Riders of single-shock scooters and light motorcycles need a replacement rear coilover: a coil spring and an oil damper in one unit, between the frame and the swinging engine case. Worn units let the rear wheel bounce, and the usual replacements suit neither a light nor a heavy rider. Owners want to set the spring for their weight with a simple hand tool, and the compression damping with bare fingers. No damping setting may lock the suspension.

The unit works outdoors all year in road spray, salt, grit and sun. Its damping must not fade because the oil foams on rough roads. It bolts to existing brackets without changes to the vehicle.

| Item | Target or limit |
|---|---|
| Yearly volume | 30,000 |
| Factory cost | at most €30 |
| Bolt centres, extended | 320 ±2 mm |
| Upper bolt | M12, tightened to 45 N m |
| Lower bolt | M10 |
| Gap between bracket cheeks, both ends | 21 mm |
| Room beyond each bolt, along the unit | 20 mm |
| Room round the line between the bolts | 35 mm radius |
| Extra room, one side only | out to 90 mm from that line, up to 180 mm from the upper bolt |
| Wheel-end travel before the end stop starts to act | at least 38 mm |
| Starting spring rate | 17 to 27 N/mm |
| Spring preload adjustment | at least 20 mm, never coil-bound |
| Greatest load along the unit | 4,000 N |
| Rebound damping at 0.3 m/s | 500 to 900 N |
| Compression damping at 0.3 m/s | adjustable from 150 N or less to 240 N or more |
| Compression settings | at least 6 clicks, stopped at both ends |
| Mass without oil | at most 1.6 kg |

# The design

**What the brief loads**

1. *Two load cases.* On a full bump, 4,000 N runs from the lower bolt to the frame, shared by spring and bump stop. In rebound the damper pulls on the rod. I design the oil space for 9 MPa in the body and 5 MPa in the reservoir.

**Finding length for the gas**

2. *A pressurised single-tube damper.* Gas pressure keeps the oil from foaming. A 12 mm rod entering by 51 mm displaces 113 mm² × 51 mm = 5.8 cm³, which the gas must absorb.

3. *The gas goes beside the body.* About 27 cm³ of gas in line, in the 25 mm bore, would take 27,000 / 491 = 55 mm of length plus a floating piston. At full stroke the rod end is only 14.5 mm from the socket floor, so that doesn't fit in 320 mm. A reservoir on a hose adds fittings and leak points. The brief's side room takes a 44 mm can, 57.5 mm off the main axis. Its beads reach 79.9 mm and clear the spring by 5.6 mm.

4. *Charge 1.1 MPa.* In absolute pressure, 1.2 × 27.2 / (27.2 − 5.8) = 1.52 MPa, so the gauge pressure rises by about 29% over the stroke. A 14 mm rod would raise it by about 44%.

**One casting for eye, socket and reservoir**

5. *The head is gravity die-cast A356.* At 30,000 a year the die pays, and machining this branched shape from solid would not suit the cost aim. Both cylinder axes lie in the parting plane, with 3° of draft on the arm. The oil passage is drilled in line from both ends, 41 mm and 57 mm deep. One 5.5 mm drill going right through would have to reach about 96 mm, or 17 diameters.

**Spring and preload**

6. *Threaded rings set the preload.* A stepped collar with two ramps would climb 20 mm in half a turn of the 34 mm body, a 21° slope under a heavy spring. An M33x1.5 thread gives 22.5 mm in 15 turns, at a slope below 1°, and a second ring locks it. A stainless washer lets the spring end slip.

7. *The wire is 7 mm, bought in specially, and this is the main compromise.* Our spring shop stocks 6 and 8 mm, and the cost aim favours stock. But over the same hubs 8 mm wire, in coils of 53 mm mean diameter, would start at about 33 N/mm, 6 N/mm above the limit, and add about 0.18 kg; 6 mm wire would give 33 × (6/8)⁴ × (53/51)³ = 12 N/mm, far too soft. The 7 mm coils start at 33 × (7/8)⁴ × (53/52)³ = 20 N/mm. Close coils at the head touch first, so the rate rises to about 30 N/mm. The spring is 59 mm outside and narrows to 46 mm at the seat.

8. *It never binds.* With the rings fully wound in and all 51 mm used, the spring has 182 − 22.5 − 51 = 108.5 mm. Its twelve turns close at about 80 mm.

**Damping in each direction**

9. *Rebound is throttled at the rod piston.* Three of its six ports lead to seven 0.2 mm shims behind a notched bleed shim. A target of 700 N on the 378 mm² annulus means 1.85 MPa across the piston. The other three ports open in compression under a disc that lifts 0.9 mm.

10. *Compression is throttled where oil enters the reservoir.* The same sintered piston serves as the base valve, so one press tool makes 60,000 pieces a year. A needle bypasses its shims. With the needle shut the shims still lift, so the unit can't lock.

11. *Nine clicks.* Each 30° turn lifts the 9° needle cone by 0.083 mm and opens π × 5.7 × 0.083 × sin 9° = 0.23 mm². A pin in an arc slot stops the knob at both ends. With the knob off, the thread alone would let anyone unscrew the needle until the gas drove needle and oil out at 1.1 MPa. So a 2 mm keeper pin, pressed across the boss outside the O-ring, runs in a groove of the needle and stops it 0.55 mm from the middle click. The boss is 6 mm longer to make room for it, and the pin's hole is brushed smooth inside so that the O-ring passes unhurt.

**Rod, stops and eyes**

12. *The rod is C45*, induction hardened, ground and hard chromed against grit. Its threads stay soft.

13. *Both ends of the stroke are cushioned.* The wiper cap pushes a chloroprene bump stop along the rod until, after 42.5 mm, it sits against the lock nut; it then squeezes by 8.5 mm. A 4 mm polyurethane cushion ends rebound.

14. *Eyes are 33 mm outside and 17 mm wide.* Flanged rubber half bushes bring the width to 20 mm, just short of the 21 mm long steel sleeves that the brackets clamp. Both sleeves are bored for M12; a pressed-in reducer fits the lower one to M10.

**Making it at 30,000 a year**

- Body and can: turned 6061-T6 tube. The body is honed, and both are anodised.
- Rings, seat, extension, lower eye, seal head, floating piston, wiper cap and end cap: turned 6061-T6, milled where they need notches or flats. Outside pieces are anodised.
- Stop plate: turned free-cutting steel. Valve cap: turned brass.
- Shims, check disc, retainer and thrust washer: blanked from strip.
- Hollow bolt: cold headed. Springs: coiled; the main spring is then stress relieved, peened and preset.
- Needle, knob, sleeves and reducer: automatic lathe.
- Bushes, bump stop and cushion: moulded.
- Bought: nuts, backing washers, circlips, O-rings, rod seal, wiper, guide bush, guide bands, gas valve, fill plug, set screw, ball and pins.

**Order of assembly**

1. Fit needle, keeper pin, detent and knob to the head, then bolt in the base valve.
2. Run both rings onto the body and screw it into the head.
3. Load the rod from its piston end: wiper cap, circlip, retainer, seal head, cushion, then the valve pack and nut.
4. Push the rod assembly in, fit the circlip, then press in the wiper cap.
5. Screw on the can with its floating piston. Evacuate and fill through the lug with the needle open, then plug.
6. Fit end cap and circlip, charge with nitrogen, and cap the valve.
7. Add thrust washer, bump stop, rod nut and spring. Compress the spring, fit seat and extension, and jam the nut.
8. Screw in the lower eye with its bushes and lock it. Press bushes and sleeve into the head.

**Check against the brief**

- Cost: not costed; every piece and assembly step has to be priced against the €30 before release. The shared piston and the single casting serve it.
- Bolt centres: met, 320 mm, plus an estimated 0.2 to 0.4 mm as the cushion gives.
- Bolts and cheeks: sizes met, with 12.2 and 10.2 mm bores and 21 mm sleeves. The 45 N m is to be tested: the bolt pulls with about 45 / (0.2 × 0.012) = 18,800 N, or 310 MPa on the sleeve's 60 mm² and about 440 MPa on its chamfered ends. Normalised C45 yields at about 340 MPa, so the sleeves must be ordered in cold-drawn C45, at about 500 MPa.
- Room beyond the bolts: met, 16.5 mm.
- Room round the line: met, 29.5 mm. Side room: met, 83.6 mm out, at the knob, and 159.5 mm along.
- Travel: met, 42.5 mm until the bump stop starts to squeeze.
- Starting rate: met, about 20 N/mm.
- Preload: met, 22.5 mm, not coil-bound. Eight notches in each ring take a hook spanner.
- 4,000 N: to be tested. The lower eye's 11.8 mm neck sees 4,000 / 109 = 37 MPa, but the thin bushes carry 4,000 / (15 × 17) = 16 MPa, which is heavy for rubber. Unless the bush maker's load limit covers it, they must change to a stronger material such as polyurethane.
- Rebound damping: to be tested, estimated at 700 N.
- Compression damping: to be tested, estimated at 130 to 270 N. No setting locks the unit: met, as the base valve's shims lift even with the needle shut.
- Clicks: met, nine with stops. Knob torque is estimated at up to 0.3 N m, stiff for bare fingers; to be tested, with a larger knob or a softer detent spring if it proves so.
- Mass: to be tested. The spring's 0.545 kg and 1.045 kg for the rest make an estimated 1.59 kg, too near the limit to count as met.
- Foaming and weather: to be tested. The can's blackened circlip lies open to salt and must become stainless or get a cover.

Before release the 7 mm wire's extra cost over stock wire has to be priced, the unit weighed, and the bump stop tested: beside this softer spring it takes an estimated 2,700 N of the 4,000 N at the lowest preload. Should it squeeze by more than 8.5 mm, it needs a harder rubber.

Other weak spots:

- With full preload and full stroke the spring carries an estimated 1,900 N, which puts 8 × 1,900 × 52 / (π × 7³) × 1.2 = 880 MPa on its wire. An 8 mm spring would reach 1,020 to 1,070 MPa, too much for long life. Even peened and preset, the 7 mm spring must still have its stress range checked on the wire's fatigue diagram, then be fatigue tested.
- The lower eye is locked at one length, so the owner can't adjust the bolt centres.

design.py (build123d, millimetres) builds the pieces and their assembly, and ends with product, the parts list, where each made piece names the folder of its shop programs. Its other words: bodies: what moves as one, the first standing still; joins: how the copies of a body hold; joints: a tree, each at 0 in the pose drawn; after: joints that move first; holds_by: the pair that keeps a setting, or hand, or load; flexible: thin and springy; stops: copies that meet at the end of a range; followers: pushed along until they touch; springs: their two ends; order: each copy with the way it comes from, and how far; show: about six seconds of the product at work; stands: false if it is held, hung or bolted down; mounted: what a wall, door or bench holds; bends: pressed aside as the other moves; part_of: the larger machine; yearly: how many are made in a year; spec: the ratings, loads, sizes and flows of such a product; turn: leaves its place by turning. Part 1 of 2:

FILE: design.py
"""Rear coilover with piggyback reservoir. Round pieces are built along their own z, which lies along +x when fitted."""
from itertools import accumulate
from math import cos, radians, sin, sqrt, tan

from build123d import *

EYES = 320
HEIGHT = 29.5
SWIVEL = 27  # of the lower eye about the rod
PLAY = 0.06  # of a slip fit, off the shaft
TIGHT = 0.05  # of a press fit
RUBBER_GRIP = 0.5  # of a moulded bore on the rod
CLIP_PLAY = 0.2  # between a step and the piece that the gas presses on its circlip
LEAD_IN = (1, 1.5)  # of a bore that a seal enters: on the diameter, length
RAMP = 2  # that leads a seal onto the rod, or out of a circlip's groove
DRILL_POINT = 0.3  # height of a 118 degree point, in diameters

# Eyes: M12 bolt in the head at 45 Nm, M10 bolt through the reducer in the lower eye
EYE_D, EYE_W, BUSH_FLANGE_D, BUSH_FLANGE = 33, 17, 24, 1.5
EYE_BORE, EYE_CHAMFER, BUSH_L, BUSH_SQUEEZE, REDUCER_TIGHT = 20, 1, 7.5, 0.4, 0.03
SLEEVE_D, SLEEVE_L, SLEEVE_BORE, REDUCER_BORE = 15, 21, 12.2, 10.2

# O-ring grooves by cord: depth below the bore, width
GLAND = {1.5: (1.2, 2), 2: (1.6, 2.7)}

# Head: x from the eye, y toward the reservoir negative
DRAFT = 3
SOCKET_D, SOCKET_BACK, SOCKET_FACE = 44, 26, 48.5
SOCKET_FLOOR, SOCKET_BORE, SOCKET_TAP = 30.5, 31.5, 15.7
WEB, RIB_W, RIB_OFFSET = 11, 4.5, 4.5
WINDOW_X, WINDOW_Y, WINDOW_R = 44.5, -37.5, 11.5
BOSS_D, BOSS_L, BOSS_ANGLE, BOSS_MOUTH = 21, 27, 20, (44.55, -74.14)
CAN_Y, BASE_BACK, BASE_FACE = -57.5, 57.5, 64
SPIGOT_L, SPIGOT_THREAD_L, POCKET_FLOOR = 20, 11, 73
SPIGOT_RELIEF, SPIGOT_GLAND = 2.5, 15.5
BOLT_HOLE, BOLT_TAP = 14, 12.3
PASSAGE_D, PASSAGE_END, FILL_D, FILL_END = 5.5, 41, 6.5, 57  # drilled in line, from the boss and from the lug
PORT_D, PORT_Y, REFILL_Y, BYPASS_BOSS_D = 5, -9.5, CAN_Y + 9.5, 10
FILL_SPOT, FILL_TAP, FILL_HOLE, FILL_PLUG_L = (9, 2), 13, 15, 8
MARK_D, MARK_DEPTH = 2.4, 0.2  # left by the ejector pins
MARKS = [(24.5, -31, EYE_W / 2), (42, -28, EYE_W / 2), (52.5, -39.5, EYE_W / 2), (46, 0, SOCKET_D / 2), (41.5, -66, BOSS_D / 2)]
BOSS = Plane((*BOSS_MOUTH, 0), x_dir=(0, 0, -1), z_dir=(sin(radians(BOSS_ANGLE)), -cos(radians(BOSS_ANGLE)), 0))
FILL = Plane(BOSS.offset((BOSS_MOUTH[1] - EYE_D / 2) / cos(radians(BOSS_ANGLE))).origin, x_dir=BOSS.x_dir, z_dir=-BOSS.z_dir)

# Compression adjuster: z out of the boss's mouth, at the middle click
KNOB_D, KNOB_H, KNOB_GAP = 19.5, 6, 0.7
GLAND_BORE, GLAND_MOUTH, GLAND_DEPTH, CHAMBER_D, CHAMBER_DEPTH, CHAMBER_TAP = 9, 9.8, 11, 7, 21.5, 19.5
STEM_D, WAIST_D, TIP_D, CONE, DRIVER_SLOT = 5, 6, 5.1, 9, (1, 1.2)  # a click opens 0.23 mm2
NEEDLE_SEAT_D, NEEDLE_SEAT_END = 5.7, 24.5  # reamed
COLLAR_END, NEEDLE_GLAND, NEEDLE_RELIEF, NEEDLE_THREAD_END = -10.2, -9.3, 1.6, -16
CLICKS, CLICK, CLICK_R, DIMPLE_D, BALL_D = 9, 30, 7, 2, 3
PIN_D, PIN_L, PIN_HOLE, SLOT_W, SLOT_DEPTH, SLOT_END = 2.5, 6, 3.8, 3, 2.1, 117.7
PIN_BORE, PIN_DRILL, PIN_DRILL_DEPTH = 2.47, 2.3, 4.3  # reamed for a press fit
KEEPER_D, KEEPER_L, KEEPER_BORE, KEEPER_Y, KEEPER_Z = 2, 16, 1.97, 4.2, -4.1  # pin across the boss that holds the needle with the knob off
KEEPER_GROOVE = (6, 3.1)  # in the needle: root, width
KEEPER = Plane(BOSS.from_local_coords((0, KEEPER_Y, KEEPER_Z)), x_dir=BOSS.z_dir, z_dir=BOSS.x_dir)
SET_SCREW_D, SET_SCREW_L, SET_SCREW_ANGLE = 3, 6, 35
DETENT_BORE, DETENT_DEPTH, DETENT_D, DETENT_WIRE, DETENT_FREE = 3.1, 9, 2.9, 0.5, 9.8  # 10 N
FINE_D, FINE_PITCH, FINE_CORE = 8, 1, 7  # M8x1: needle, piston stud, hollow bolt, fill plug, gas valve
SET_SCREW = Plane((0, 0, KNOB_H / 2), z_dir=Vector(1, 0).rotate(Axis.Z, SET_SCREW_ANGLE))
STEM_SHAFT, CUP_BITE = STEM_D - 0.03, 0.04  # in the knob's reamed bore; of the set screw's point
STUD_D = FINE_D - 0.04  # in the piston's reamed bore
SWING = (CLICKS - 1) * CLICK / 2
BALL_Z = KNOB_GAP - sqrt(BALL_D**2 - DIMPLE_D**2) / 2
DETENT_L = DETENT_DEPTH + BALL_Z - (sqrt(BALL_D**2 - (DETENT_D - 2 * DETENT_WIRE) ** 2) / 2)

# Body and rings: M33x1.5
BODY_D, BODY_L, BODY_THREAD, PITCH, THREAD_END = 34, 144, 33, 1.5, 62
LINE_PITCH, LINE_R = 0.75, 1.5
LINES = [BODY_L - 1.5 - k * LINE_PITCH for k in range(107)]
LINE_ROOT = BODY_D - 2 * LINE_R + sqrt(4 * LINE_R**2 - LINE_PITCH**2)
BORE, NOSE_L, NOSE_SEAT, BODY_RELIEF = 25, 7, (29, 1.15), 3
GUIDE_BORE, GUIDE_X, GUIDE_L = 28, 136, 30
BODY_CLIP = (29.4, 1.3, 1.2)  # DIN 472 28: groove diameter, groove width, ring
RING_D, RING_T, WASHER_T, RINGS_X = 54.5, 5, 1.5, 57
NOTCHES, NOTCH_W, NOTCH_DEPTH, NOTCH_R = 8, 8, 3, 1.6
HUB_D, HUB_H, PRELOAD_HUB_H, WASHER_BORE = 44, 3, 8, 44.4
RIDING_TURNS = 4  # of the preload ring, for one rider

# Seal head and wiper cap
ROD, CAP_T = 12, 3
BEARING_D, BEARING_L, BEARING_FLOOR = 14, 20, 3  # ISO 3547 wrapped bush
SEAL_D, SEAL_W, SEAL_ROOM, RETAINER_T, GUIDE_GLAND, ROD_CLEAR = 18, 5, 5.5, 1.5, 6, 12.5
WIPER_Z, WIPER_CASE, WIPER_H, LIP_ROOM, CAP_SPIGOT, CAP_TIGHT = 2.8, 3.5, 5, 15.5, 5, 0.07
SEAL_HEAD_L = GUIDE_L - RETAINER_T
SEAL_Z = SEAL_HEAD_L - SEAL_ROOM

# Piston and shim stacks, from the piston outward
PISTON_D, PISTON_H, BAND_T, BAND_W, BAND_GROOVE = 24.6, 10, 1.5, 4, 4.15
PORTS, PORT_R, PORT_W, PORT_ARC, INLET_W, INLET_DEPTH = 6, 7.9, 3, 24, 5, 1.6
SHIM, SOFT_SHIM, SMALL_SHIM, PIVOT, BACKING = (21, 0.2), (21, 0.1), (16, 0.2), (10.2, 0.2), (16, 1.6)  # diameter, thickness
SHIM_BORE = 8.1
BLEEDS, BLEED_W, BLEED_R = 10, 1.8, 9  # notches in the first rebound shim
SOFT = [SOFT_SHIM] * 4 + [PIVOT, BACKING]  # refills the body through the base valve
STIFF = [SHIM] * 7 + [SMALL_SHIM, PIVOT, BACKING]  # at 0.3 m/s: rebound 700 N on the piston, compression 130 to 270 N on the base valve
SOFT_H, STIFF_H = (sum(t for _, t in stack) for stack in (SOFT, STIFF))
CHECK_DISC, CHECK_LIFT = (21, 0.4, 11.2), 0.9  # lifts whole in compression, so that the oil on the rod side never cavitates
CHECK_D, CHECK_WIRE, CHECK_L, CHECK_FREE = 16, 1.2, 9, 15.5  # its spring, 14 N
STOP_D, STOP_T, STOP_STEP_D, STOP_GUIDE_D = 21, 2.5, 13.2, 11
STOP_H = CHECK_DISC[1] + CHECK_L + STOP_T
BOLT_L, BOLT_THREAD_L, BOLT_AF, BOLT_HEAD, BOLT_BORE = 24.5, 10, 13, 4, 3
CUSHION_D, CUSHION_L = 20, 4  # polyurethane, 95 Shore A

# Rod end: M12x1.25 on the rod, whose nose bottoms in the extension; M14x1.5 on the lower eye
ROD_D = ROD - 0.05  # before chrome
STUD_L, STUD_THREAD_L, RAMP_D, END_PITCH, ROD_NOSE = 36, 11.5, 10.9, 1.25, (10.4, 7)
BUMP_X, BUMP_D, BUMP_TIP_D, BUMP_L, BUMP_CONE, BUMP_EDGE, BUMP_DISH = 193.5, 30, 21, 18.5, 9.5, 0.8, (16, 2)
NUT_X, NUT_H, ROD_NUT_AF, EYE_NUT_AF = 238.5, 6, 18, 19
SEAT_X, SEAT_D, SEAT_RIM, SEAT_H, SEAT_BACK_D, SEAT_HUB_D, SEAT_HUB_H = 245.5, 48.5, 4, 7.5, 37.5, 31, 5
PILOT_D, BUMP_SQUEEZE = 24, 8.5
FLANGE_D, FLANGE_T, NECK_D, NECK_L, SHANK_D, SHANK_END = 36, 2, 32, 7.5, 21, 297
FLATS, FLATS_L, EYE_THREAD = 19, 12, 14
ROD_HOLE, ROD_TAP, EYE_HOLE, EYE_TAP, EYE_SHANK_L, EYE_RELIEF_R = 22, 19.5, 24, 21.5, 23, 1.5

# Spring: turns, mean radius and pitch of each stretch, from the head; both end coils are closed, centred and flat for 270 degrees
WIRE = 7  # 20 N/mm rising to 30; bought in specially
COILS = [(1.75, 26, 7.1), (2, 26, 11), (0.5, 26, 14), (0.5, 26, 20), (4, 26, 22.7),
         (0.5, 25, 22.6), (0.5, 24, 22.6), (0.5, 23, 22), (0.5, 20.75, 12), (1.25, 19.5, 7.1)]
SNUG = (1, 4)  # it is drawn free: 5 mm (100 N) longer than its room at the softest setting, into the washer and the seat
COIL_START = -SNUG[0] - 1.85

# Reservoir: M40x1.5, 8V1 gas valve
CAN_D, CAN_L, BEAD_H, BEAD_W, BEAD_GAP = 44, 90, 0.4, 1.8, 3.2
BEADS = [z + k * BEAD_GAP for z in (5.5, 21, 70, 85.5) for k in (0, 1)]
CAN_BORE, CAN_THREAD, CAN_THREAD_L, PLUG_BORE, PLUG_X, PLUG_L = 37, 40, 11.5, 38, 134, 14.5
CAN_MOUTH = [(38.4, 0), (38.4, 13), (CAN_BORE, 14.7)]  # the thread's core, and the O-ring's lead-in
CAN_CLIP = (40, 1.6, 1.5)  # DIN 472 38
PLUG_GLAND, RECESS_D, RECESS_DEPTH, VALVE_SEAT = 3, 22, 5, (11.8, 1.15)
FLOAT_X, FLOAT_L, FLOAT_GLAND, FLOAT_BAND, FLOAT_HOLLOW = 99, 16, 2.5, 9, (28, 11)  # its crown bears the proof pressure if the gas is lost
VALVE_THREAD, VALVE_PITCH, VALVE_CORE, VALVE_HEX, VALVE_STEM = 7.7, 0.794, 6.9, (13, 3), 7
DOME_D, DOME_L = 9.7, 13
DOME_HOLE, DOME_TAP = 9.5, 8.2

# Places along x that follow from the sizes
BODY_END = SOCKET_FLOOR + BODY_L
BODY_STEP, BODY_GROOVE = GUIDE_X - CLIP_PLAY - SOCKET_FLOOR, GUIDE_X + GUIDE_L - SOCKET_FLOOR
CAN_STEP, CAN_GROOVE = PLUG_X - CLIP_PLAY - BASE_FACE, PLUG_X + PLUG_L - BASE_FACE
SPRING_X = RINGS_X + RING_T + WASHER_T
SPRING_ENDS = -SNUG[0], SEAT_X - SPRING_X + SNUG[1]
PRELOAD = SOCKET_FLOOR + THREAD_END - RINGS_X - RING_T - PRELOAD_HUB_H  # until the ring meets the body's shoulder
SHOULDER_X = GUIDE_X - CUSHION_L
STOP_X = SHOULDER_X - STOP_H
PISTON_X = STOP_X - PISTON_H
REBOUND_X = PISTON_X - SHIM[1] - STIFF_H
EXTENSION_X = NUT_X + NUT_H
EXTENSION_L = SHANK_END - EXTENSION_X
ROD_L, ROD_END = NUT_X - END_PITCH - SHOULDER_X, EXTENSION_X + ROD_HOLE - SHOULDER_X
PILOT_L = SEAT_X + SEAT_H - EXTENSION_X
COLLAR_Z = SHANK_END + NUT_H - EYES
BASE_VALVE_X = POCKET_FLOOR + SOFT_H
VALVE_X = PLUG_X + PLUG_L - RECESS_DEPTH
STROKE = NUT_X - BUMP_L - BODY_END - CAP_T  # until the bump stop starts to squeeze
BUMP_SLIDE = NUT_X - BUMP_L - BUMP_X


def turned(*points, on=Plane.XY, mode=Mode.ADD):
    """Revolves a polygon of (diameter, z) about the plane's normal."""
    section = Face(Wire.make_polygon([on.from_local_coords((d / 2, 0, z)) for d, z in points]))
    revolve(section, Axis(on.origin, on.z_dir), mode=mode)


def disc(d, z0, z1, hole=0, **how):
    turned((hole, z0), (d, z0), (d, z1), (hole, z1), **how)


def bore(d, z0, z1, hole=0, on=Plane.XY):
    disc(d, z0, z1, hole, on=on, mode=Mode.SUBTRACT)


def drilled(d, z0, z1, on=Plane.XY):
    """A blind hole from z0, full size to z1, with the drill's point beyond."""
    tip = z1 + DRILL_POINT * d * (1 if z1 > z0 else -1)
    turned((0, z0), (d, z0), (d, z1), (0, tip), on=on, mode=Mode.SUBTRACT)


def groove(root, z, width, on=Plane.XY):
    bore(root + 10, z, z + width, root, on)


def lead_in(d, mouth):
    turned((0, mouth - LEAD_IN[1]), (d, mouth - LEAD_IN[1]), (d + LEAD_IN[0], mouth), (0, mouth), mode=Mode.SUBTRACT)


def clip_groove(in_bore, clip, z):
    """The clip bears on the outer wall; the inner one is a ramp for the O-ring."""
    turned((0, z - RAMP), (in_bore, z - RAMP), (clip[0], z), (clip[0], z + clip[1]), (0, z + clip[1]), mode=Mode.SUBTRACT)


def eye_bore(on=Plane.XY):
    """Chamfered at both mouths."""
    half = [(EYE_BORE, EYE_W / 2 - EYE_CHAMFER), (EYE_BORE + 2 * EYE_CHAMFER, EYE_W / 2), (0, EYE_W / 2)]
    turned(*half, *[(d, -z) for d, z in half[::-1]], on=on, mode=Mode.SUBTRACT)


def gland(in_bore, cord, z, on=Plane.XY):
    depth, width = GLAND[cord]
    groove(in_bore - 2 * depth, z, width, on)


def rims(part, *places):
    """The circular edges about the z axis at each (diameter, z)."""
    circles = part.edges().filter_by(GeomType.CIRCLE)
    return [e for e in circles for d, z in places if abs(2 * e.radius - d) < 1e-3 and (e.arc_center - (0, 0, z)).length < 1e-3]


def root_of(thread, pitch):
    """The diameter of an outside thread's relief."""
    return round(thread - 1.45 * pitch, 1)


def across(y):
    """The plane whose normal runs along +x at this y."""
    return Plane((0, y, 0), x_dir=(0, 0, -1), z_dir=(1, 0, 0))


def boss_x(y, offset=0):
    """The x at y of a line that runs beside the boss's axis."""
    return BOSS_MOUTH[0] - (y - BOSS_MOUTH[1]) * tan(radians(BOSS_ANGLE)) + offset / cos(radians(BOSS_ANGLE))


def pot(d, back, face):
    """A cylinder along z whose closed end is drafted and rounded."""
    crown = tan(radians(DRAFT)) * d / 2
    with BuildPart() as part:
        turned((0, back - crown / 2), (d, back + crown / 2), (d, face), (0, face))
        fillet(rims(part, (d, back + crown / 2)), 1.5)
    return part.part


def head_outside():
    """Lug, arm, socket, reservoir base and adjuster boss, parted at z = 0."""
    inside, rib_x, rib_y = BASE_BACK + 3, WINDOW_X - RIB_W / 2, WINDOW_Y - RIB_W / 2
    with BuildPart() as boss:
        disc(BOSS_D, -BOSS_L, 0)
        with Locations((0, 0, -BOSS_L)):
            Sphere(BOSS_D / 2)
    with BuildPart() as head:
        with BuildSketch() as lug:  # with the outer rib
            Circle(EYE_D / 2)
            Rectangle(SOCKET_BACK + 3, EYE_D, align=(Align.MIN, Align.CENTER))
            Polygon(*[(boss_x(y, side * RIB_W / 2 - RIB_OFFSET), y) for y, side in ((0, -1), (CAN_Y, -1), (CAN_Y, 1), (0, 1))], align=None)
            fillet(lug.vertices().filter_by_position(Axis.Y, -EYE_D / 2 - 0.1, -EYE_D / 2 + 0.1).sort_by(Axis.X)[1], 2)
        with BuildSketch():  # rib round the window
            with BuildLine():
                FilletPolyline((rib_x, -EYE_D / 2), (rib_x, rib_y), (inside, rib_y), radius=WINDOW_R + RIB_W / 2)
                offset(amount=RIB_W / 2, kind=Kind.INTERSECTION)
            make_face()
        with BuildSketch():  # rib over the bypass
            with Locations((boss_x(CAN_Y), CAN_Y - 0.5)):
                Rectangle(inside - boss_x(CAN_Y), RIB_W + 1, align=(Align.MIN, Align.CENTER))
        extrude(amount=EYE_W / 2, taper=DRAFT)
        fillet(head.edges().group_by(Axis.Z)[-1], 1)
        with BuildSketch() as web:
            Polygon((boss_x(-10, -RIB_OFFSET), -10), (boss_x(CAN_Y, -RIB_OFFSET), CAN_Y), (inside, CAN_Y), (inside, rib_y), (rib_x, rib_y), (rib_x, -10), align=None)
            fillet(web.vertices().sort_by_distance((rib_x, rib_y, 0))[0], WINDOW_R + RIB_W / 2)
        extrude(amount=WEB / 2)
        mirror(about=Plane.XY)
        add([across(0) * pot(SOCKET_D, SOCKET_BACK, SOCKET_FACE), across(CAN_Y) * pot(CAN_D, BASE_BACK, BASE_FACE), BOSS * boss.part])
        fillet(head.faces().filter_by(Plane.XY).filter_by(lambda face: abs(face.center().Z) < WEB / 2 + 0.1).edges(), 1)
        disc(BYPASS_BOSS_D, boss_x(CAN_Y), inside, on=across(CAN_Y))
        with Locations(*MARKS):
            Cylinder(MARK_D / 2, 2 * MARK_DEPTH, mode=Mode.SUBTRACT)
    return head.part


def make_head():
    main, can = across(0), across(CAN_Y)
    nose, threaded, end = CAN_BORE - 0.1, BASE_FACE + SPIGOT_THREAD_L, BASE_FACE + SPIGOT_L
    with BuildPart() as head:
        add(head_outside())
        eye_bore()
        # Socket for the body
        bore(SOCKET_BORE, SOCKET_FLOOR, SOCKET_FACE, on=main)
        bore(BODY_THREAD, SOCKET_FACE - SOCKET_TAP, SOCKET_FACE, on=main)
        # Spigot for the can, with the base valve's pocket
        turned((0, BASE_FACE), (CAN_THREAD, BASE_FACE), (CAN_THREAD, threaded - 1.5), (nose, threaded), (nose, end - 0.8), (nose - 0.8, end), (0, end), on=can)
        bore(CAN_THREAD + 1, BASE_FACE, BASE_FACE + SPIGOT_RELIEF, root_of(CAN_THREAD, PITCH), can)
        gland(CAN_BORE, 2, BASE_FACE + SPIGOT_GLAND, can)
        turned((0, POCKET_FLOOR), (BORE, POCKET_FLOOR), (BORE, end - 1), (BORE + 1, end), (0, end), on=can, mode=Mode.SUBTRACT)
        drilled(FINE_CORE, POCKET_FLOOR, POCKET_FLOOR - BOLT_HOLE, can)
        bore(FINE_D, POCKET_FLOOR - BOLT_TAP, POCKET_FLOOR, on=can)
        # Needle chamber, stop slot and detent pocket
        bore(GLAND_BORE, -GLAND_DEPTH, 0, on=BOSS)
        turned((0, -GLAND_MOUTH / 2 / tan(radians(30))), (GLAND_MOUTH, 0), (0, 0), on=BOSS, mode=Mode.SUBTRACT)
        drilled(CHAMBER_D, 0, -CHAMBER_DEPTH, BOSS)
        bore(FINE_D, -CHAMBER_TAP, 0, on=BOSS)
        with BuildSketch(BOSS):
            SlotArc(Edge.make_circle(CLICK_R, start_angle=-SLOT_END, end_angle=SLOT_END), SLOT_W)
        extrude(amount=-SLOT_DEPTH, mode=Mode.SUBTRACT)
        bore(DETENT_BORE, -DETENT_DEPTH, 0, on=BOSS.shift_origin(BOSS.from_local_coords((-CLICK_R, 0))))
        bore(KEEPER_BORE, -BOSS_D / 2, BOSS_D / 2, on=KEEPER)
        # Passage from the needle's seat to the fill port, the highest point of the oil
        drilled(PASSAGE_D, 0, -PASSAGE_END, BOSS)
        bore(NEEDLE_SEAT_D, -NEEDLE_SEAT_END, 0, on=BOSS)
        drilled(FILL_D, 0, -FILL_END, FILL)
        drilled(FINE_CORE, 0, -FILL_HOLE, FILL)
        bore(FINE_D, -FILL_TAP, 0, on=FILL)
        bore(FILL_SPOT[0], -FILL_SPOT[1], FILL_SPOT[1], on=FILL)
        # Oil ways: body to passage, needle to hollow bolt, passage to base valve
        drilled(PORT_D, SOCKET_FLOOR, boss_x(PORT_Y), across(PORT_Y))
        for y in (CAN_Y, REFILL_Y):
            drilled(PORT_D, POCKET_FLOOR, boss_x(y) + DRILL_POINT * PORT_D, across(y))
    return head.part

def make_body():
    nose, step = SOCKET_BORE - 0.1, BODY_STEP
    with BuildPart() as body:
        turned((0, 0), (nose, 0), (nose, NOSE_L - 0.8), (BODY_THREAD, NOSE_L), (BODY_THREAD, THREAD_END), (BODY_D, THREAD_END), (BODY_D, BODY_L), (0, BODY_L))
        bore(BORE, 0, step)
        turned((0, step - 1.5), (BORE, step - 1.5), (BORE + 0.8, step), (GUIDE_BORE, step), (GUIDE_BORE, BODY_L), (0, BODY_L), mode=Mode.SUBTRACT)
        chamfer(rims(body, (BODY_D, BODY_L)), 0.4)
        lead_in(GUIDE_BORE, BODY_L)
        bore(NOSE_SEAT[0], 0, NOSE_SEAT[1])
        groove(root_of(BODY_THREAD, PITCH), THREAD_END - BODY_RELIEF, BODY_RELIEF)
        clip_groove(GUIDE_BORE, BODY_CLIP, BODY_GROOVE)
        with BuildSketch(Plane.XZ):
            with BuildLine():
                crests = [(BODY_D / 2, z + LINE_PITCH / 2) for z in LINES] + [(BODY_D / 2, LINES[-1] - LINE_PITCH / 2)]
                for a, b in zip(crests, crests[1:]):
                    RadiusArc(a, b, -LINE_R)
                Polyline(crests[-1], (BODY_D, crests[-1][1]), (BODY_D, crests[0][1]), crests[0])
            make_face()
        revolve(axis=Axis.Z, mode=Mode.SUBTRACT)
    return body.part

def make_ring(hub=HUB_H):
    with BuildPart() as ring:
        disc(RING_D, 0, RING_T, BODY_THREAD)
        disc(HUB_D, RING_T, RING_T + hub, BODY_THREAD)
        chamfer(rims(ring, (RING_D, 0), (RING_D, RING_T), (HUB_D, RING_T + hub)), 0.4)
        with BuildSketch():
            with PolarLocations(RING_D / 2, NOTCHES, start_angle=180 / NOTCHES):
                RectangleRounded(2 * NOTCH_DEPTH, NOTCH_W, NOTCH_R)
        extrude(amount=RING_T, mode=Mode.SUBTRACT)
    return ring.part


def make_preload_ring():
    """Its tall hub centres the spring."""
    return make_ring(PRELOAD_HUB_H)


def make_washer(d, t, hole=SHIM_BORE):
    with BuildPart() as washer:
        disc(d, 0, t, hole)
    return washer.part


def make_thrust_washer():
    return make_washer(RING_D, WASHER_T, WASHER_BORE)


def make_shim():
    return make_washer(*SHIM)


def make_soft_shim():
    return make_washer(*SOFT_SHIM)


def make_small_shim():
    return make_washer(*SMALL_SHIM)


def make_pivot_shim():
    return make_washer(*PIVOT)


def make_bleed_shim():
    with BuildPart() as shim:
        add(make_shim())
        with BuildSketch():
            with PolarLocations(SHIM[0] / 2, BLEEDS):
                SlotCenterToCenter(SHIM[0] - 2 * BLEED_R, BLEED_W)
        extrude(amount=SHIM[1], mode=Mode.SUBTRACT)
    return shim.part


def make_check_disc():
    return make_washer(*CHECK_DISC)


def make_check_spring():
    return make_washer(CHECK_D, CHECK_L, CHECK_D - 2 * CHECK_WIRE)


def make_stop_plate():
    """Guides the check disc, ends its lift, seats its spring and carries the cushion; z = 0 is on the piston."""
    step, flange = CHECK_DISC[1] + CHECK_LIFT, STOP_H - STOP_T
    with BuildPart() as plate:
        disc(STOP_GUIDE_D, 0, step, SHIM_BORE)
        disc(STOP_STEP_D, step, flange, SHIM_BORE)
        disc(STOP_D, flange, STOP_H, SHIM_BORE)
        chamfer(rims(plate, (STOP_D, flange), (STOP_D, STOP_H), (SHIM_BORE, STOP_H)), 0.2)
    return plate.part


def make_spring():
    points, angle = [Vector(COILS[0][1], 0, COIL_START)], 0
    for turns, radius, pitch in COILS:
        centre, steps = points[-1] - Vector(radius, 0).rotate(Axis.Z, angle), round(turns * 24)
        points += [centre + Vector(radius, 0, pitch * k / 24).rotate(Axis.Z, angle + 15 * k) for k in range(1, steps + 1)]
        angle += 360 * turns
    with BuildPart() as spring:
        with BuildLine():
            path = Spline(*points)
        with BuildSketch(Plane(path @ 0, z_dir=path % 0)):
            Circle(WIRE / 2)
        sweep(is_frenet=True)
        split(bisect_by=Plane.XY.offset(SPRING_ENDS[0]))
        split(bisect_by=Plane.XY.offset(SPRING_ENDS[1]), keep=Keep.BOTTOM)
    return spring.part


def make_rod():
    """z = 0 is the piston's shoulder, with the ramp over which the seals go on. Both threads run out, with no relief."""
    run_out, nose = STUD_THREAD_L - STUD_L, ROD_END - ROD_NOSE[1]
    with BuildPart() as rod:
        turned((0, 0), (RAMP_D, 0), (ROD_D, RAMP), (ROD_D, ROD_L), (0, ROD_L))
        turned((0, 0), (STUD_D, 0), (STUD_D, run_out + 1), (FINE_D, run_out), (FINE_D, -STUD_L), (0, -STUD_L))
        turned((0, ROD_L), (ROD, ROD_L), (ROD, nose - 0.8), (ROD_NOSE[0], nose), (ROD_NOSE[0], ROD_END), (0, ROD_END))
        chamfer(rims(rod, (FINE_D, -STUD_L), (ROD_NOSE[0], ROD_END)), 0.8)
    return rod.part


def piston_pressing(hole=FINE_D):
    """Alternate ports have an inlet on opposite faces, so each shim stack throttles one direction."""
    with BuildPart() as piston:
        disc(PISTON_D, 0, PISTON_H, hole)
        with BuildSketch():
            with PolarLocations(0, PORTS):
                SlotArc(Edge.make_circle(PORT_R, start_angle=-PORT_ARC / 2, end_angle=PORT_ARC / 2), PORT_W)
        extrude(amount=PISTON_H, mode=Mode.SUBTRACT)
        for face in (Plane.XY, Plane((0, 0, PISTON_H), x_dir=(-1, 0, 0), z_dir=(0, 0, -1))):
            with BuildSketch(face):
                with PolarLocations(PORT_R, PORTS // 2):
                    Rectangle(PISTON_D / 2, INLET_W, align=(Align.MIN, Align.CENTER))
            extrude(amount=INLET_DEPTH, taper=10, mode=Mode.SUBTRACT)
    return piston.part


def make_piston():
    with BuildPart() as piston:
        add(piston_pressing())
        groove(BORE - 2 * BAND_T, (PISTON_H - BAND_GROOVE) / 2, BAND_GROOVE)
    return piston.part


def make_hollow_bolt():
    with BuildPart() as bolt:
        with BuildSketch():
            RegularPolygon(BOLT_AF / 2, 6, major_radius=False)
        extrude(amount=BOLT_HEAD)
        disc(STUD_D, BOLT_THREAD_L - BOLT_L, 0)
        disc(FINE_D, -BOLT_L, BOLT_THREAD_L - BOLT_L)
        bore(BOLT_BORE, -BOLT_L, BOLT_HEAD)
    return bolt.part


def make_cushion():
    with BuildPart() as cushion:
        turned((ROD - RUBBER_GRIP, 0), (CUSHION_D, 0), (CUSHION_D - 0.1, CUSHION_L), (ROD - RUBBER_GRIP, CUSHION_L))
        fillet(rims(cushion, (CUSHION_D - 0.1, CUSHION_L)), 0.5)
    return cushion.part


def make_seal_head():
    d = GUIDE_BORE - PLAY
    with BuildPart() as guide:
        disc(d, 0, SEAL_HEAD_L, ROD_CLEAR)
        bore(BEARING_D, BEARING_FLOOR, SEAL_Z)
        bore(SEAL_D, SEAL_Z, SEAL_HEAD_L)
        chamfer(rims(guide, (d, 0), (d, SEAL_HEAD_L), (BEARING_D, SEAL_Z), (SEAL_D, SEAL_HEAD_L)), 0.3)
        gland(GUIDE_BORE, 2, GUIDE_GLAND)
    return guide.part


def make_retainer():
    return make_washer(GUIDE_BORE - 0.2, RETAINER_T, ROD_CLEAR)


def make_wiper_cap():
    """The wiper's lip stands in the open, just under the face that meets the bump stop."""
    with BuildPart() as cap:
        disc(GUIDE_BORE + CAP_TIGHT, 0, CAP_SPIGOT, LIP_ROOM)
        disc(BODY_D, CAP_SPIGOT, CAP_SPIGOT + CAP_T, LIP_ROOM)
        chamfer(rims(cap, (GUIDE_BORE + CAP_TIGHT, 0), (BODY_D, CAP_SPIGOT), (BODY_D, CAP_SPIGOT + CAP_T)), 0.4)
        bore(SEAL_D, 0, WIPER_Z + WIPER_CASE)
    return cap.part


def make_bump_stop():
    with BuildPart() as bump:
        turned((ROD - RUBBER_GRIP, BUMP_DISH[1]), (BUMP_DISH[0], 0), (BUMP_TIP_D, 0), (BUMP_D - 0.5, BUMP_CONE), (BUMP_D, BUMP_L), (ROD - RUBBER_GRIP, BUMP_L))
        fillet(rims(bump, (BUMP_TIP_D, 0), (BUMP_D - 0.5, BUMP_CONE)), 2.5)
        chamfer(rims(bump, (BUMP_D, BUMP_L)), BUMP_EDGE)
    return bump.part


def make_spring_seat():
    """z = 0 is the face under the spring. The hub centres the spring and backs the bump stop."""
    top = -SEAT_HUB_H
    with BuildPart() as seat:
        turned((PILOT_D, top), (SEAT_HUB_D, top), (SEAT_HUB_D, 0), (SEAT_D, 0), (SEAT_D, SEAT_RIM), (SEAT_BACK_D, SEAT_H), (PILOT_D, SEAT_H))
        chamfer(rims(seat, (SEAT_HUB_D, top), (SEAT_D, 0), (PILOT_D, SEAT_H)), 0.4)
    return seat.part


def make_extension():
    neck = PILOT_L + FLANGE_T
    with BuildPart() as extension:
        disc(PILOT_D - PLAY, 0, PILOT_L)
        turned((0, PILOT_L), (FLANGE_D, PILOT_L), (FLANGE_D, neck), (NECK_D, neck), (SHANK_D, neck + NECK_L), (SHANK_D, EXTENSION_L), (0, EXTENSION_L))
        fillet(rims(extension, (SHANK_D, neck + NECK_L)), 3)
        chamfer(rims(extension, (PILOT_D - PLAY, 0), (SHANK_D, EXTENSION_L)), 0.5)
        bore(ROD - END_PITCH, 0, ROD_HOLE)
        bore(ROD, 0, ROD_TAP)
        drilled(EYE_THREAD - PITCH, EXTENSION_L, EXTENSION_L - EYE_HOLE)
        bore(EYE_THREAD, EXTENSION_L - EYE_TAP, EXTENSION_L)
        with Locations(*[(side * (FLATS + 5) / 2, 0, EXTENSION_L) for side in (-1, 1)]):
            Box(5, SHANK_D, 2 * FLATS_L, mode=Mode.SUBTRACT)
    return extension.part


def eye_blank():
    """z = 0 is the middle of the ball."""
    tip = COLLAR_Z - EYE_SHANK_L
    with BuildPart() as eye:
        Sphere(EYE_D / 2)
        disc(EYE_THREAD, tip, 0)
        chamfer(rims(eye, (EYE_THREAD, tip)), 1.1)
    return eye.part


def make_lower_eye():
    """The thread ends in a full-radius relief, clear of the nut."""
    with BuildPart() as eye:
        add(eye_blank())
        with BuildSketch(Plane.XZ):
            with Locations((root_of(EYE_THREAD, PITCH) / 2, COLLAR_Z)):
                SlotOverall(EYE_D / 2, 2 * EYE_RELIEF_R, align=(Align.MIN, Align.MIN))
        revolve(axis=Axis.Z, mode=Mode.SUBTRACT)
        Box(EYE_W, 2 * EYE_D, 3 * EYE_D, mode=Mode.INTERSECT)
        eye_bore(on=Plane.YZ)
    return eye.part


def make_bush():
    """One goes in from each side of an eye, and the sleeve squeezes them longer until they meet; z = 0 is the eye's face."""
    hole, d, mouth = SLEEVE_D - BUSH_SQUEEZE, EYE_BORE + BUSH_SQUEEZE, EYE_BORE + 2 * EYE_CHAMFER
    with BuildPart() as bush:
        disc(BUSH_FLANGE_D, 0, BUSH_FLANGE, hole)
        turned((hole, 0), (mouth, 0), (d, (d - mouth) / 2), (d, -BUSH_L), (hole, -BUSH_L))
        fillet(rims(bush, (BUSH_FLANGE_D, BUSH_FLANGE)), 1)
        chamfer(rims(bush, (d, -BUSH_L), (hole, -BUSH_L), (hole, BUSH_FLANGE)), 0.7)
    return bush.part


def make_sleeve(d=SLEEVE_D, hole=SLEEVE_BORE):
    with BuildPart() as sleeve:
        disc(d, -SLEEVE_L / 2, SLEEVE_L / 2, hole)
        chamfer(sleeve.edges().filter_by(GeomType.CIRCLE), 0.2)
    return sleeve.part


def make_reducer():
    return make_sleeve(SLEEVE_BORE + REDUCER_TIGHT, REDUCER_BORE)


def make_can():
    step = CAN_STEP
    with BuildPart() as can:
        disc(CAN_D, 0, CAN_L, CAN_BORE)
        bore(CAN_THREAD, 0, CAN_THREAD_L)
        turned((0, 0), *CAN_MOUTH, (0, CAN_MOUTH[-1][1]), mode=Mode.SUBTRACT)
        turned((0, step - 1), (CAN_BORE, step - 1), (CAN_BORE + 0.4, step), (PLUG_BORE, step), (PLUG_BORE, CAN_L), (0, CAN_L), mode=Mode.SUBTRACT)
        chamfer(rims(can, (CAN_D, 0), (CAN_D, CAN_L)), 0.3)
        lead_in(PLUG_BORE, CAN_L)
        clip_groove(PLUG_BORE, CAN_CLIP, CAN_GROOVE)
        with BuildSketch(Plane.XZ):
            for z in BEADS:
                with BuildLine():
                    bead = ThreePointArc((CAN_D / 2, z - BEAD_W / 2), (CAN_D / 2 + BEAD_H, z), (CAN_D / 2, z + BEAD_W / 2))
                    Line(bead @ 1, bead @ 0)
                make_face()
        revolve(axis=Axis.Z)
    return can.part


def make_floating_piston():
    d = CAN_BORE - 0.3
    with BuildPart() as piston:
        disc(d, 0, FLOAT_L)
        bore(FLOAT_HOLLOW[0], FLOAT_L - FLOAT_HOLLOW[1], FLOAT_L)
        chamfer(rims(piston, (d, 0), (d, FLOAT_L)), 0.4)
        gland(CAN_BORE, 2, FLOAT_GLAND)
        groove(CAN_BORE - 2 * BAND_T, FLOAT_BAND, BAND_GROOVE)
    return piston.part


def make_end_cap():
    d, floor = PLUG_BORE - PLAY, PLUG_L - RECESS_DEPTH
    with BuildPart() as cap:
        disc(d, 0, PLUG_L, FINE_D)
        bore(RECESS_D, floor, PLUG_L)
        bore(VALVE_SEAT[0], floor - VALVE_SEAT[1], floor)
        chamfer(rims(cap, (d, PLUG_L), (RECESS_D, PLUG_L)), 0.3)
        gland(PLUG_BORE, 2, PLUG_GLAND)
    return cap.part


def make_valve_cap():
    with BuildPart() as cap:
        disc(DOME_D, 0, DOME_L - DOME_D / 2)
        with Locations((0, 0, DOME_L - DOME_D / 2)):
            Sphere(DOME_D / 2)
        drilled(VALVE_CORE, 0, DOME_HOLE)
        bore(VALVE_THREAD, 0, DOME_TAP)
    return cap.part


def make_needle():
    """Its cone is screwed onto the seat by the slot, before the knob is clamped at the last click."""
    seat = SWING / 360 * FINE_PITCH - CHAMBER_DEPTH - DRILL_POINT * (CHAMBER_D - NEEDLE_SEAT_D)
    cone = [(d, seat + (d - NEEDLE_SEAT_D) / 2 / tan(radians(CONE))) for d in (TIP_D, WAIST_D)]
    with BuildPart() as needle:
        turned((0, cone[0][1]), *cone, (WAIST_D, NEEDLE_THREAD_END), (0, NEEDLE_THREAD_END))
        disc(FINE_D, NEEDLE_THREAD_END, COLLAR_END)
        disc(GLAND_BORE - 0.1, COLLAR_END, KNOB_GAP)
        disc(STEM_SHAFT, KNOB_GAP, KNOB_GAP + KNOB_H)
        chamfer(rims(needle, (FINE_D, NEEDLE_THREAD_END), (STEM_SHAFT, KNOB_GAP + KNOB_H)), 0.5)
        groove(root_of(FINE_D, FINE_PITCH), COLLAR_END - NEEDLE_RELIEF, NEEDLE_RELIEF)
        gland(GLAND_BORE, 1.5, NEEDLE_GLAND)
        groove(KEEPER_GROOVE[0], KEEPER_Z - KEEPER_GROOVE[1] / 2, KEEPER_GROOVE[1])
        with Locations((0, 0, KNOB_GAP + KNOB_H)):
            Box(2 * STEM_D, DRIVER_SLOT[0], 2 * DRIVER_SLOT[1], mode=Mode.SUBTRACT)
    return needle.part


def make_knob():
    """Its rim is knurled; the dimples and the stop pin face the boss."""
    with BuildPart() as knob:
        disc(KNOB_D, 0, KNOB_H, STEM_D)
        chamfer(rims(knob, (KNOB_D, 0), (KNOB_D, KNOB_H)), 0.4)
        with PolarLocations(CLICK_R, CLICKS, start_angle=180 - SWING, angular_range=CLICKS * CLICK):
            Cone(DIMPLE_D / 2, 0, DIMPLE_D / 2, align=(Align.CENTER, Align.CENTER, Align.MIN), mode=Mode.SUBTRACT)
        drilled(PIN_DRILL, 0, PIN_DRILL_DEPTH, Plane((CLICK_R, 0, 0)))
        bore(PIN_BORE, 0, PIN_HOLE, on=Plane((CLICK_R, 0, 0)))
        bore(SET_SCREW_D, 0, KNOB_D, on=SET_SCREW)
    return knob.part


def make_detent_spring():
    return make_washer(DETENT_D, DETENT_L, DETENT_D - 2 * DETENT_WIRE)


# Bought parts
def make_o_ring(inside, cord):
    with BuildPart() as ring:
        Torus((inside + cord) / 2, cord / 2)
    return ring.part


def make_nut(thread, flats, height):
    with BuildPart() as nut:
        with BuildSketch():
            RegularPolygon(flats / 2, 6, major_radius=False)
        extrude(amount=height)
        edge = flats / 2 * tan(radians(30))
        turned((thread, 0), (flats, 0), (2 * flats, edge), (2 * flats, height - edge), (flats, height), (thread, height), mode=Mode.INTERSECT)
    return nut.part


def make_piston_nut():
    """Its nylon insert locks it."""
    with BuildPart() as nut:
        add(make_nut(FINE_D, 13, 6.8))
        turned((FINE_D, 6.8), (12.2, 6.8), (12.2, 8.3), (10.4, 9.2), (FINE_D, 9.2))
    return nut.part


def make_circlip(in_bore, clip):
    with BuildPart() as ring:
        with BuildSketch():
            Circle(clip[0] / 2)
            with Locations((0.6, 0)):
                Circle(in_bore / 2 - 1.7, mode=Mode.SUBTRACT)
            with PolarLocations(in_bore / 2 - 2.2, 2, start_angle=-22, angular_range=88):
                Circle(2.4)
                Circle(1, mode=Mode.SUBTRACT)
            Polygon((0, 0), (in_bore, -0.3 * in_bore), (in_bore, 0.3 * in_bore), align=None, mode=Mode.SUBTRACT)
        extrude(amount=clip[2])
    return ring.part


def make_band(in_bore):
    with BuildPart() as band:
        disc(in_bore - 0.04, 0, BAND_W, in_bore - 2 * BAND_T)
        Box(in_bore, 0.5, 3 * BAND_W, align=(Align.MIN, Align.CENTER, Align.CENTER), mode=Mode.SUBTRACT)
    return band.part

def make_rod_seal():
    """A U-cup whose lips face -z."""
    with BuildPart() as seal:
        turned((ROD - 0.8, 0), (ROD + 1.6, 0), (ROD + 3, SEAL_W / 2), (SEAL_D - 1.6, 0), (SEAL_D + 0.6, 0), (SEAL_D, SEAL_W), (ROD + 0.2, SEAL_W))
    return seal.part


def make_wiper():
    """Its case is pressed in, and its lip faces +z."""
    case = SEAL_D + 0.1
    with BuildPart() as wiper:
        turned((ROD + 1, 0), (case, 0), (case, WIPER_CASE), (ROD + 2.5, WIPER_CASE), (ROD + 0.6, WIPER_H), (ROD - 0.8, WIPER_H), (ROD + 1, WIPER_H / 2))
    return wiper.part


def make_gas_valve():
    with BuildPart() as valve:
        with BuildSketch():
            RegularPolygon(VALVE_HEX[0] / 2, 6, major_radius=False)
        extrude(amount=VALVE_HEX[1])
        disc(FINE_D, RECESS_DEPTH - PLUG_L, 0)
        disc(VALVE_THREAD, VALVE_HEX[1], VALVE_HEX[1] + VALVE_STEM)
        bore(5, VALVE_HEX[1] + 2, VALVE_HEX[1] + VALVE_STEM, 1.5)
    return valve.part


def make_ball():
    with BuildPart() as ball:
        Sphere(BALL_D / 2)
    return ball.part


def make_set_screw(d=SET_SCREW_D, length=SET_SCREW_L):
    with BuildPart() as screw:
        disc(d, -length, 0)
        with BuildSketch():
            RegularPolygon(d / 4, 6, major_radius=False)
        extrude(amount=-length / 3, mode=Mode.SUBTRACT)
    return screw.part


def at(x, y=0, turn=0):
    """The place of a round piece on an axis along x, turned about it."""
    return Pos(x, y, HEIGHT) * Rot(0, 90, 0) * Rot(0, 0, turn)


def in_gland(x, cord, y=0):
    return at(x + GLAND[cord][1] / 2, y)

def stacked(kind):
    """The places of one kind of disc: rebound stack on the rod, then refill and blow-off stacks on the base valve."""
    places = []
    for x, y, stack in ((REBOUND_X, 0, STIFF[::-1]), (POCKET_FLOOR, CAN_Y, SOFT[::-1]), (BASE_VALVE_X + PISTON_H, CAN_Y, STIFF)):
        starts = accumulate((t for _, t in stack), initial=x)
        places += [at(start, y) for start, one in zip(starts, stack) if one == kind]
    return places


HEAD = Pos(0, 0, HEIGHT)
ADJUSTER = HEAD * BOSS.location
LOWER_EYE = at(EYES, turn=-SWIVEL)
CROSS = LOWER_EYE * Rot(0, 90, 0)

if __name__ == "__main__":
    piston, bush, sleeve = make_piston(), make_bush(), make_sleeve()
    shim, soft_shim, small_shim, pivot_shim = make_shim(), make_soft_shim(), make_small_shim(), make_pivot_shim()
    backing, can_o_ring = make_washer(*BACKING, 8.4), make_o_ring(33, 2)
    assembly = Compound(children=[
        HEAD * make_head(),  # Head-1
        at(SOCKET_FLOOR) * make_body(),  # Body-1
        at(SOCKET_FLOOR + NOSE_SEAT[1] / 2) * make_o_ring(26, 1.5),  # Body O-ring-1
        at(RINGS_X, turn=-5) * Rot(180, 0, 0) * make_ring(),  # Ring-1
        at(RINGS_X, turn=9) * make_preload_ring(),  # Preload ring-1
        at(RINGS_X + RING_T) * make_thrust_washer(),  # Thrust washer-1
        at(SPRING_X, turn=-90) * make_spring(),  # Spring-1
        at(SHOULDER_X) * make_rod(),  # Rod-1
        at(PISTON_X) * piston,  # Piston-1
        at(BASE_VALVE_X, CAN_Y) * piston,  # Piston-2
        at(PISTON_X + (PISTON_H - BAND_W) / 2) * make_band(BORE),  # Piston band-1
        at(BASE_VALVE_X + PISTON_H / 2, CAN_Y) * make_o_ring(22, 2),  # Base valve O-ring-1
        at(STOP_X) * make_stop_plate(),  # Stop plate-1
        at(STOP_X) * make_check_disc(),  # Check disc-1
        at(STOP_X + CHECK_DISC[1]) * make_check_spring(),  # Check spring-1
        at(PISTON_X - SHIM[1]) * make_bleed_shim(),  # Bleed shim-1
        *[place * shim for place in stacked(SHIM)],  # Shim
        *[place * soft_shim for place in stacked(SOFT_SHIM)],  # Soft shim
        *[place * small_shim for place in stacked(SMALL_SHIM)],  # Small shim
        *[place * pivot_shim for place in stacked(PIVOT)],  # Pivot shim
        *[place * backing for place in stacked(BACKING)],  # Backing washer
        at(REBOUND_X) * Rot(180, 0, 0) * make_piston_nut(),  # Piston nut-1
        at(BASE_VALVE_X + PISTON_H + STIFF_H, CAN_Y) * make_hollow_bolt(),  # Hollow bolt-1
        at(SHOULDER_X) * make_cushion(),  # Cushion-1
        at(GUIDE_X) * make_seal_head(),  # Seal head-1
        at(GUIDE_X + BEARING_FLOOR) * make_washer(BEARING_D + TIGHT, BEARING_L, ROD + 0.03),  # Guide bush-1
        at(GUIDE_X + SEAL_HEAD_L - SEAL_W) * make_rod_seal(),  # Rod seal-1
        in_gland(GUIDE_X + GUIDE_GLAND, 2) * make_o_ring(24.5, 2),  # Seal head O-ring-1
        at(GUIDE_X + SEAL_HEAD_L) * make_retainer(),  # Retainer-1
        at(GUIDE_X + GUIDE_L) * make_circlip(GUIDE_BORE, BODY_CLIP),  # Body circlip-1
        at(BODY_END - CAP_SPIGOT) * make_wiper_cap(),  # Wiper cap-1
        at(BODY_END - CAP_SPIGOT + WIPER_Z) * make_wiper(),  # Wiper-1
        at(BUMP_X) * make_bump_stop(),  # Bump stop-1
        at(NUT_X) * make_nut(ROD, ROD_NUT_AF, NUT_H),  # Rod nut-1
        at(SEAT_X) * make_spring_seat(),  # Spring seat-1
        at(EXTENSION_X, turn=-SWIVEL) * make_extension(),  # Extension-1
        at(SHANK_END, turn=-8) * make_nut(EYE_THREAD, EYE_NUT_AF, NUT_H),  # Eye nut-1
        LOWER_EYE * make_lower_eye(),  # Lower eye-1
        *[place * Rot(flip, 0, 0) * Pos(0, 0, EYE_W / 2) * bush for place in (HEAD, CROSS) for flip in (0, 180)],  # Bush
        *[place * sleeve for place in (HEAD, CROSS)],  # Sleeve
        CROSS * make_reducer(),  # Reducer-1
        at(BASE_FACE, CAN_Y) * make_can(),  # Can-1
        *[in_gland(x, 2, CAN_Y) * can_o_ring for x in (BASE_FACE + SPIGOT_GLAND, FLOAT_X + FLOAT_GLAND)],  # Can O-ring
        at(FLOAT_X, CAN_Y) * make_floating_piston(),  # Floating piston-1
        at(FLOAT_X + FLOAT_BAND + (BAND_GROOVE - BAND_W) / 2, CAN_Y) * make_band(CAN_BORE),  # Floating piston band-1
        at(PLUG_X, CAN_Y) * make_end_cap(),  # End cap-1
        in_gland(PLUG_X + PLUG_GLAND, 2, CAN_Y) * make_o_ring(34, 2),  # End cap O-ring-1
        at(PLUG_X + PLUG_L, CAN_Y) * make_circlip(PLUG_BORE, CAN_CLIP),  # Can circlip-1
        at(VALVE_X, CAN_Y) * make_gas_valve(),  # Gas valve-1
        at(VALVE_X - VALVE_SEAT[1] / 2, CAN_Y) * make_o_ring(8, 1.5),  # Valve O-ring-1
        at(VALVE_X + VALVE_HEX[1], CAN_Y) * make_valve_cap(),  # Valve cap-1
        HEAD * FILL.offset(-FILL_SPOT[1]).location * make_set_screw(FINE_D, FILL_PLUG_L),  # Fill plug-1
        ADJUSTER * make_needle(),  # Needle-1
        ADJUSTER * Pos(0, 0, NEEDLE_GLAND + GLAND[1.5][1] / 2) * make_o_ring(6.5, 1.5),  # Needle O-ring-1
        HEAD * KEEPER.offset(-KEEPER_L / 2).location * make_washer(KEEPER_D, KEEPER_L, 0),  # Keeper pin-1
        ADJUSTER * Pos(0, 0, KNOB_GAP) * make_knob(),  # Knob-1
        ADJUSTER * Pos(CLICK_R, 0, KNOB_GAP + PIN_HOLE - PIN_L) * make_washer(PIN_D, PIN_L, 0),  # Stop pin-1
        ADJUSTER * Pos(0, 0, KNOB_GAP) * SET_SCREW.offset(STEM_SHAFT / 2 - CUP_BITE + SET_SCREW_L).location * make_set_screw(),  # Set screw-1
        ADJUSTER * Pos(-CLICK_R, 0, BALL_Z) * make_ball(),  # Detent ball-1
        ADJUSTER * Pos(-CLICK_R, 0, -DETENT_DEPTH) * make_detent_spring(),  # Detent spring-1
    ])

GOLD, ALUMINIUM = "gold anodised", "aluminium 6061-T6"
X = [1, 0, 0]
OUT = list(BOSS.z_dir)


def made(name, material, finish, **more):
    return {name: {"folder": name.lower().replace(" ", "_"), "material": material, "finish": finish, **more}}


def thread(male, d, pitch, start, end):
    """A thread between two points, or two heights on the piece's own axis."""
    ends = [[0, 0, p] if isinstance(p, (int, float)) else list(p) for p in (start, end)]
    return {"male": male, "d": d, "pitch": pitch, "from": ends[0], "to": ends[1]}


def copies(name, *numbers):
    return [f"{name}-{n}" for n in numbers]


def one_by_one(names, way, travel):
    return [{"put": [name], "from": way, "travel": travel} for name in names]


def stroked(mm):
    """The oil that the rod displaces moves the floating piston."""
    return {"stroke.slide": mm, "gas": mm * (ROD / CAN_BORE) ** 2}


def on_boss(x, z):
    return list((ADJUSTER * Pos(x, 0, z)).position)


BACK = [-1, 0, 0]
ROD_STACK = ["Stop plate-1", "Check spring-1", "Check disc-1", "@piston", "Bleed shim-1", *copies("Shim", *range(7, 0, -1)),
             "Small shim-1", "Pivot shim-1", "Backing washer-1", "Piston nut-1"]
BASE_STACK = ["Backing washer-3", "Pivot shim-3", "Small shim-2", *copies("Shim", *range(14, 7, -1)), "@valve plate",
              *copies("Soft shim", 4, 3, 2, 1), "Pivot shim-2", "Backing washer-2"]
EYE_WAY = Plane(CROSS).z_dir
WOUND = 360 * PRELOAD / PITCH

product = {
    "name": "Rear coilover shock absorber with piggyback reservoir, 320 mm",
    "yearly": 30000,
    "part_of": "scooter",
    "stands": False,
    "mounted": ["Sleeve-1"],
    "pieces": {  # filled with damper oil, and with nitrogen at 11 bar behind the floating piston; neither is listed
        **made("Head", "aluminium A356", "cast aluminium", threads=[  # as cast
            thread(False, BODY_THREAD, PITCH, (SOCKET_FACE, 0, 0), (SOCKET_FACE - SOCKET_TAP, 0, 0)),
            thread(True, CAN_THREAD, PITCH, (BASE_FACE + SPIGOT_RELIEF, CAN_Y, 0), (BASE_FACE + SPIGOT_THREAD_L, CAN_Y, 0)),
            thread(False, FINE_D, FINE_PITCH, (POCKET_FLOOR, CAN_Y, 0), (POCKET_FLOOR - BOLT_TAP, CAN_Y, 0)),
            thread(False, FINE_D, FINE_PITCH, BOSS.offset(-GLAND_DEPTH).origin, BOSS.offset(-CHAMBER_TAP).origin),
            thread(False, FINE_D, FINE_PITCH, FILL.offset(-FILL_SPOT[1]).origin, FILL.offset(-FILL_TAP).origin)]),
        **made("Body", ALUMINIUM, GOLD, threads=[thread(True, BODY_THREAD, PITCH, NOSE_L, THREAD_END - BODY_RELIEF)]),
        **made("Ring", ALUMINIUM, GOLD, threads=[thread(False, BODY_THREAD, PITCH, 0, RING_T + HUB_H)]),
        **made("Preload ring", ALUMINIUM, GOLD, threads=[thread(False, BODY_THREAD, PITCH, 0, RING_T + PRELOAD_HUB_H)]),
        **made("Thrust washer", "stainless spring steel 301", "stainless steel"),
        **made("Spring", "spring steel", "#a5141c paint"),  # oil-tempered 54SiCr6 wire
        **made("Rod", "steel C45", "chrome", threads=[
            thread(True, FINE_D, FINE_PITCH, -STUD_L, STUD_THREAD_L - STUD_L),
            thread(True, ROD, END_PITCH, ROD_L, ROD_END - ROD_NOSE[1])]),
        **made("Piston", "sintered steel", "steel"),
        **made("Shim", "spring steel", "steel", flexible=True),
        **made("Soft shim", "spring steel", "steel", flexible=True),
        **made("Small shim", "spring steel", "steel", flexible=True),
        **made("Pivot shim", "spring steel", "steel"),
        **made("Bleed shim", "spring steel", "steel", flexible=True),
        **made("Check disc", "spring steel", "steel"),
        **made("Check spring", "spring steel", "steel"),
        **made("Stop plate", "free-cutting steel 11SMnPb30", "steel"),
        **made("Hollow bolt", "cold-heading steel C10C", "steel", threads=[thread(True, FINE_D, FINE_PITCH, -BOLT_L, BOLT_THREAD_L - BOLT_L)]),
        **made("Cushion", "TPU", "black rubber"),
        **made("Seal head", ALUMINIUM, "aluminium"),
        **made("Retainer", "spring steel", "steel"),
        **made("Wiper cap", ALUMINIUM, GOLD),
        **made("Bump stop", "rubber CR", "black rubber"),  # bears sun, ozone and the rod's oil film
        **made("Spring seat", ALUMINIUM, GOLD),
        **made("Extension", ALUMINIUM, GOLD, threads=[
            thread(False, ROD, END_PITCH, 0, ROD_TAP), thread(False, EYE_THREAD, PITCH, EXTENSION_L, EXTENSION_L - EYE_TAP)]),
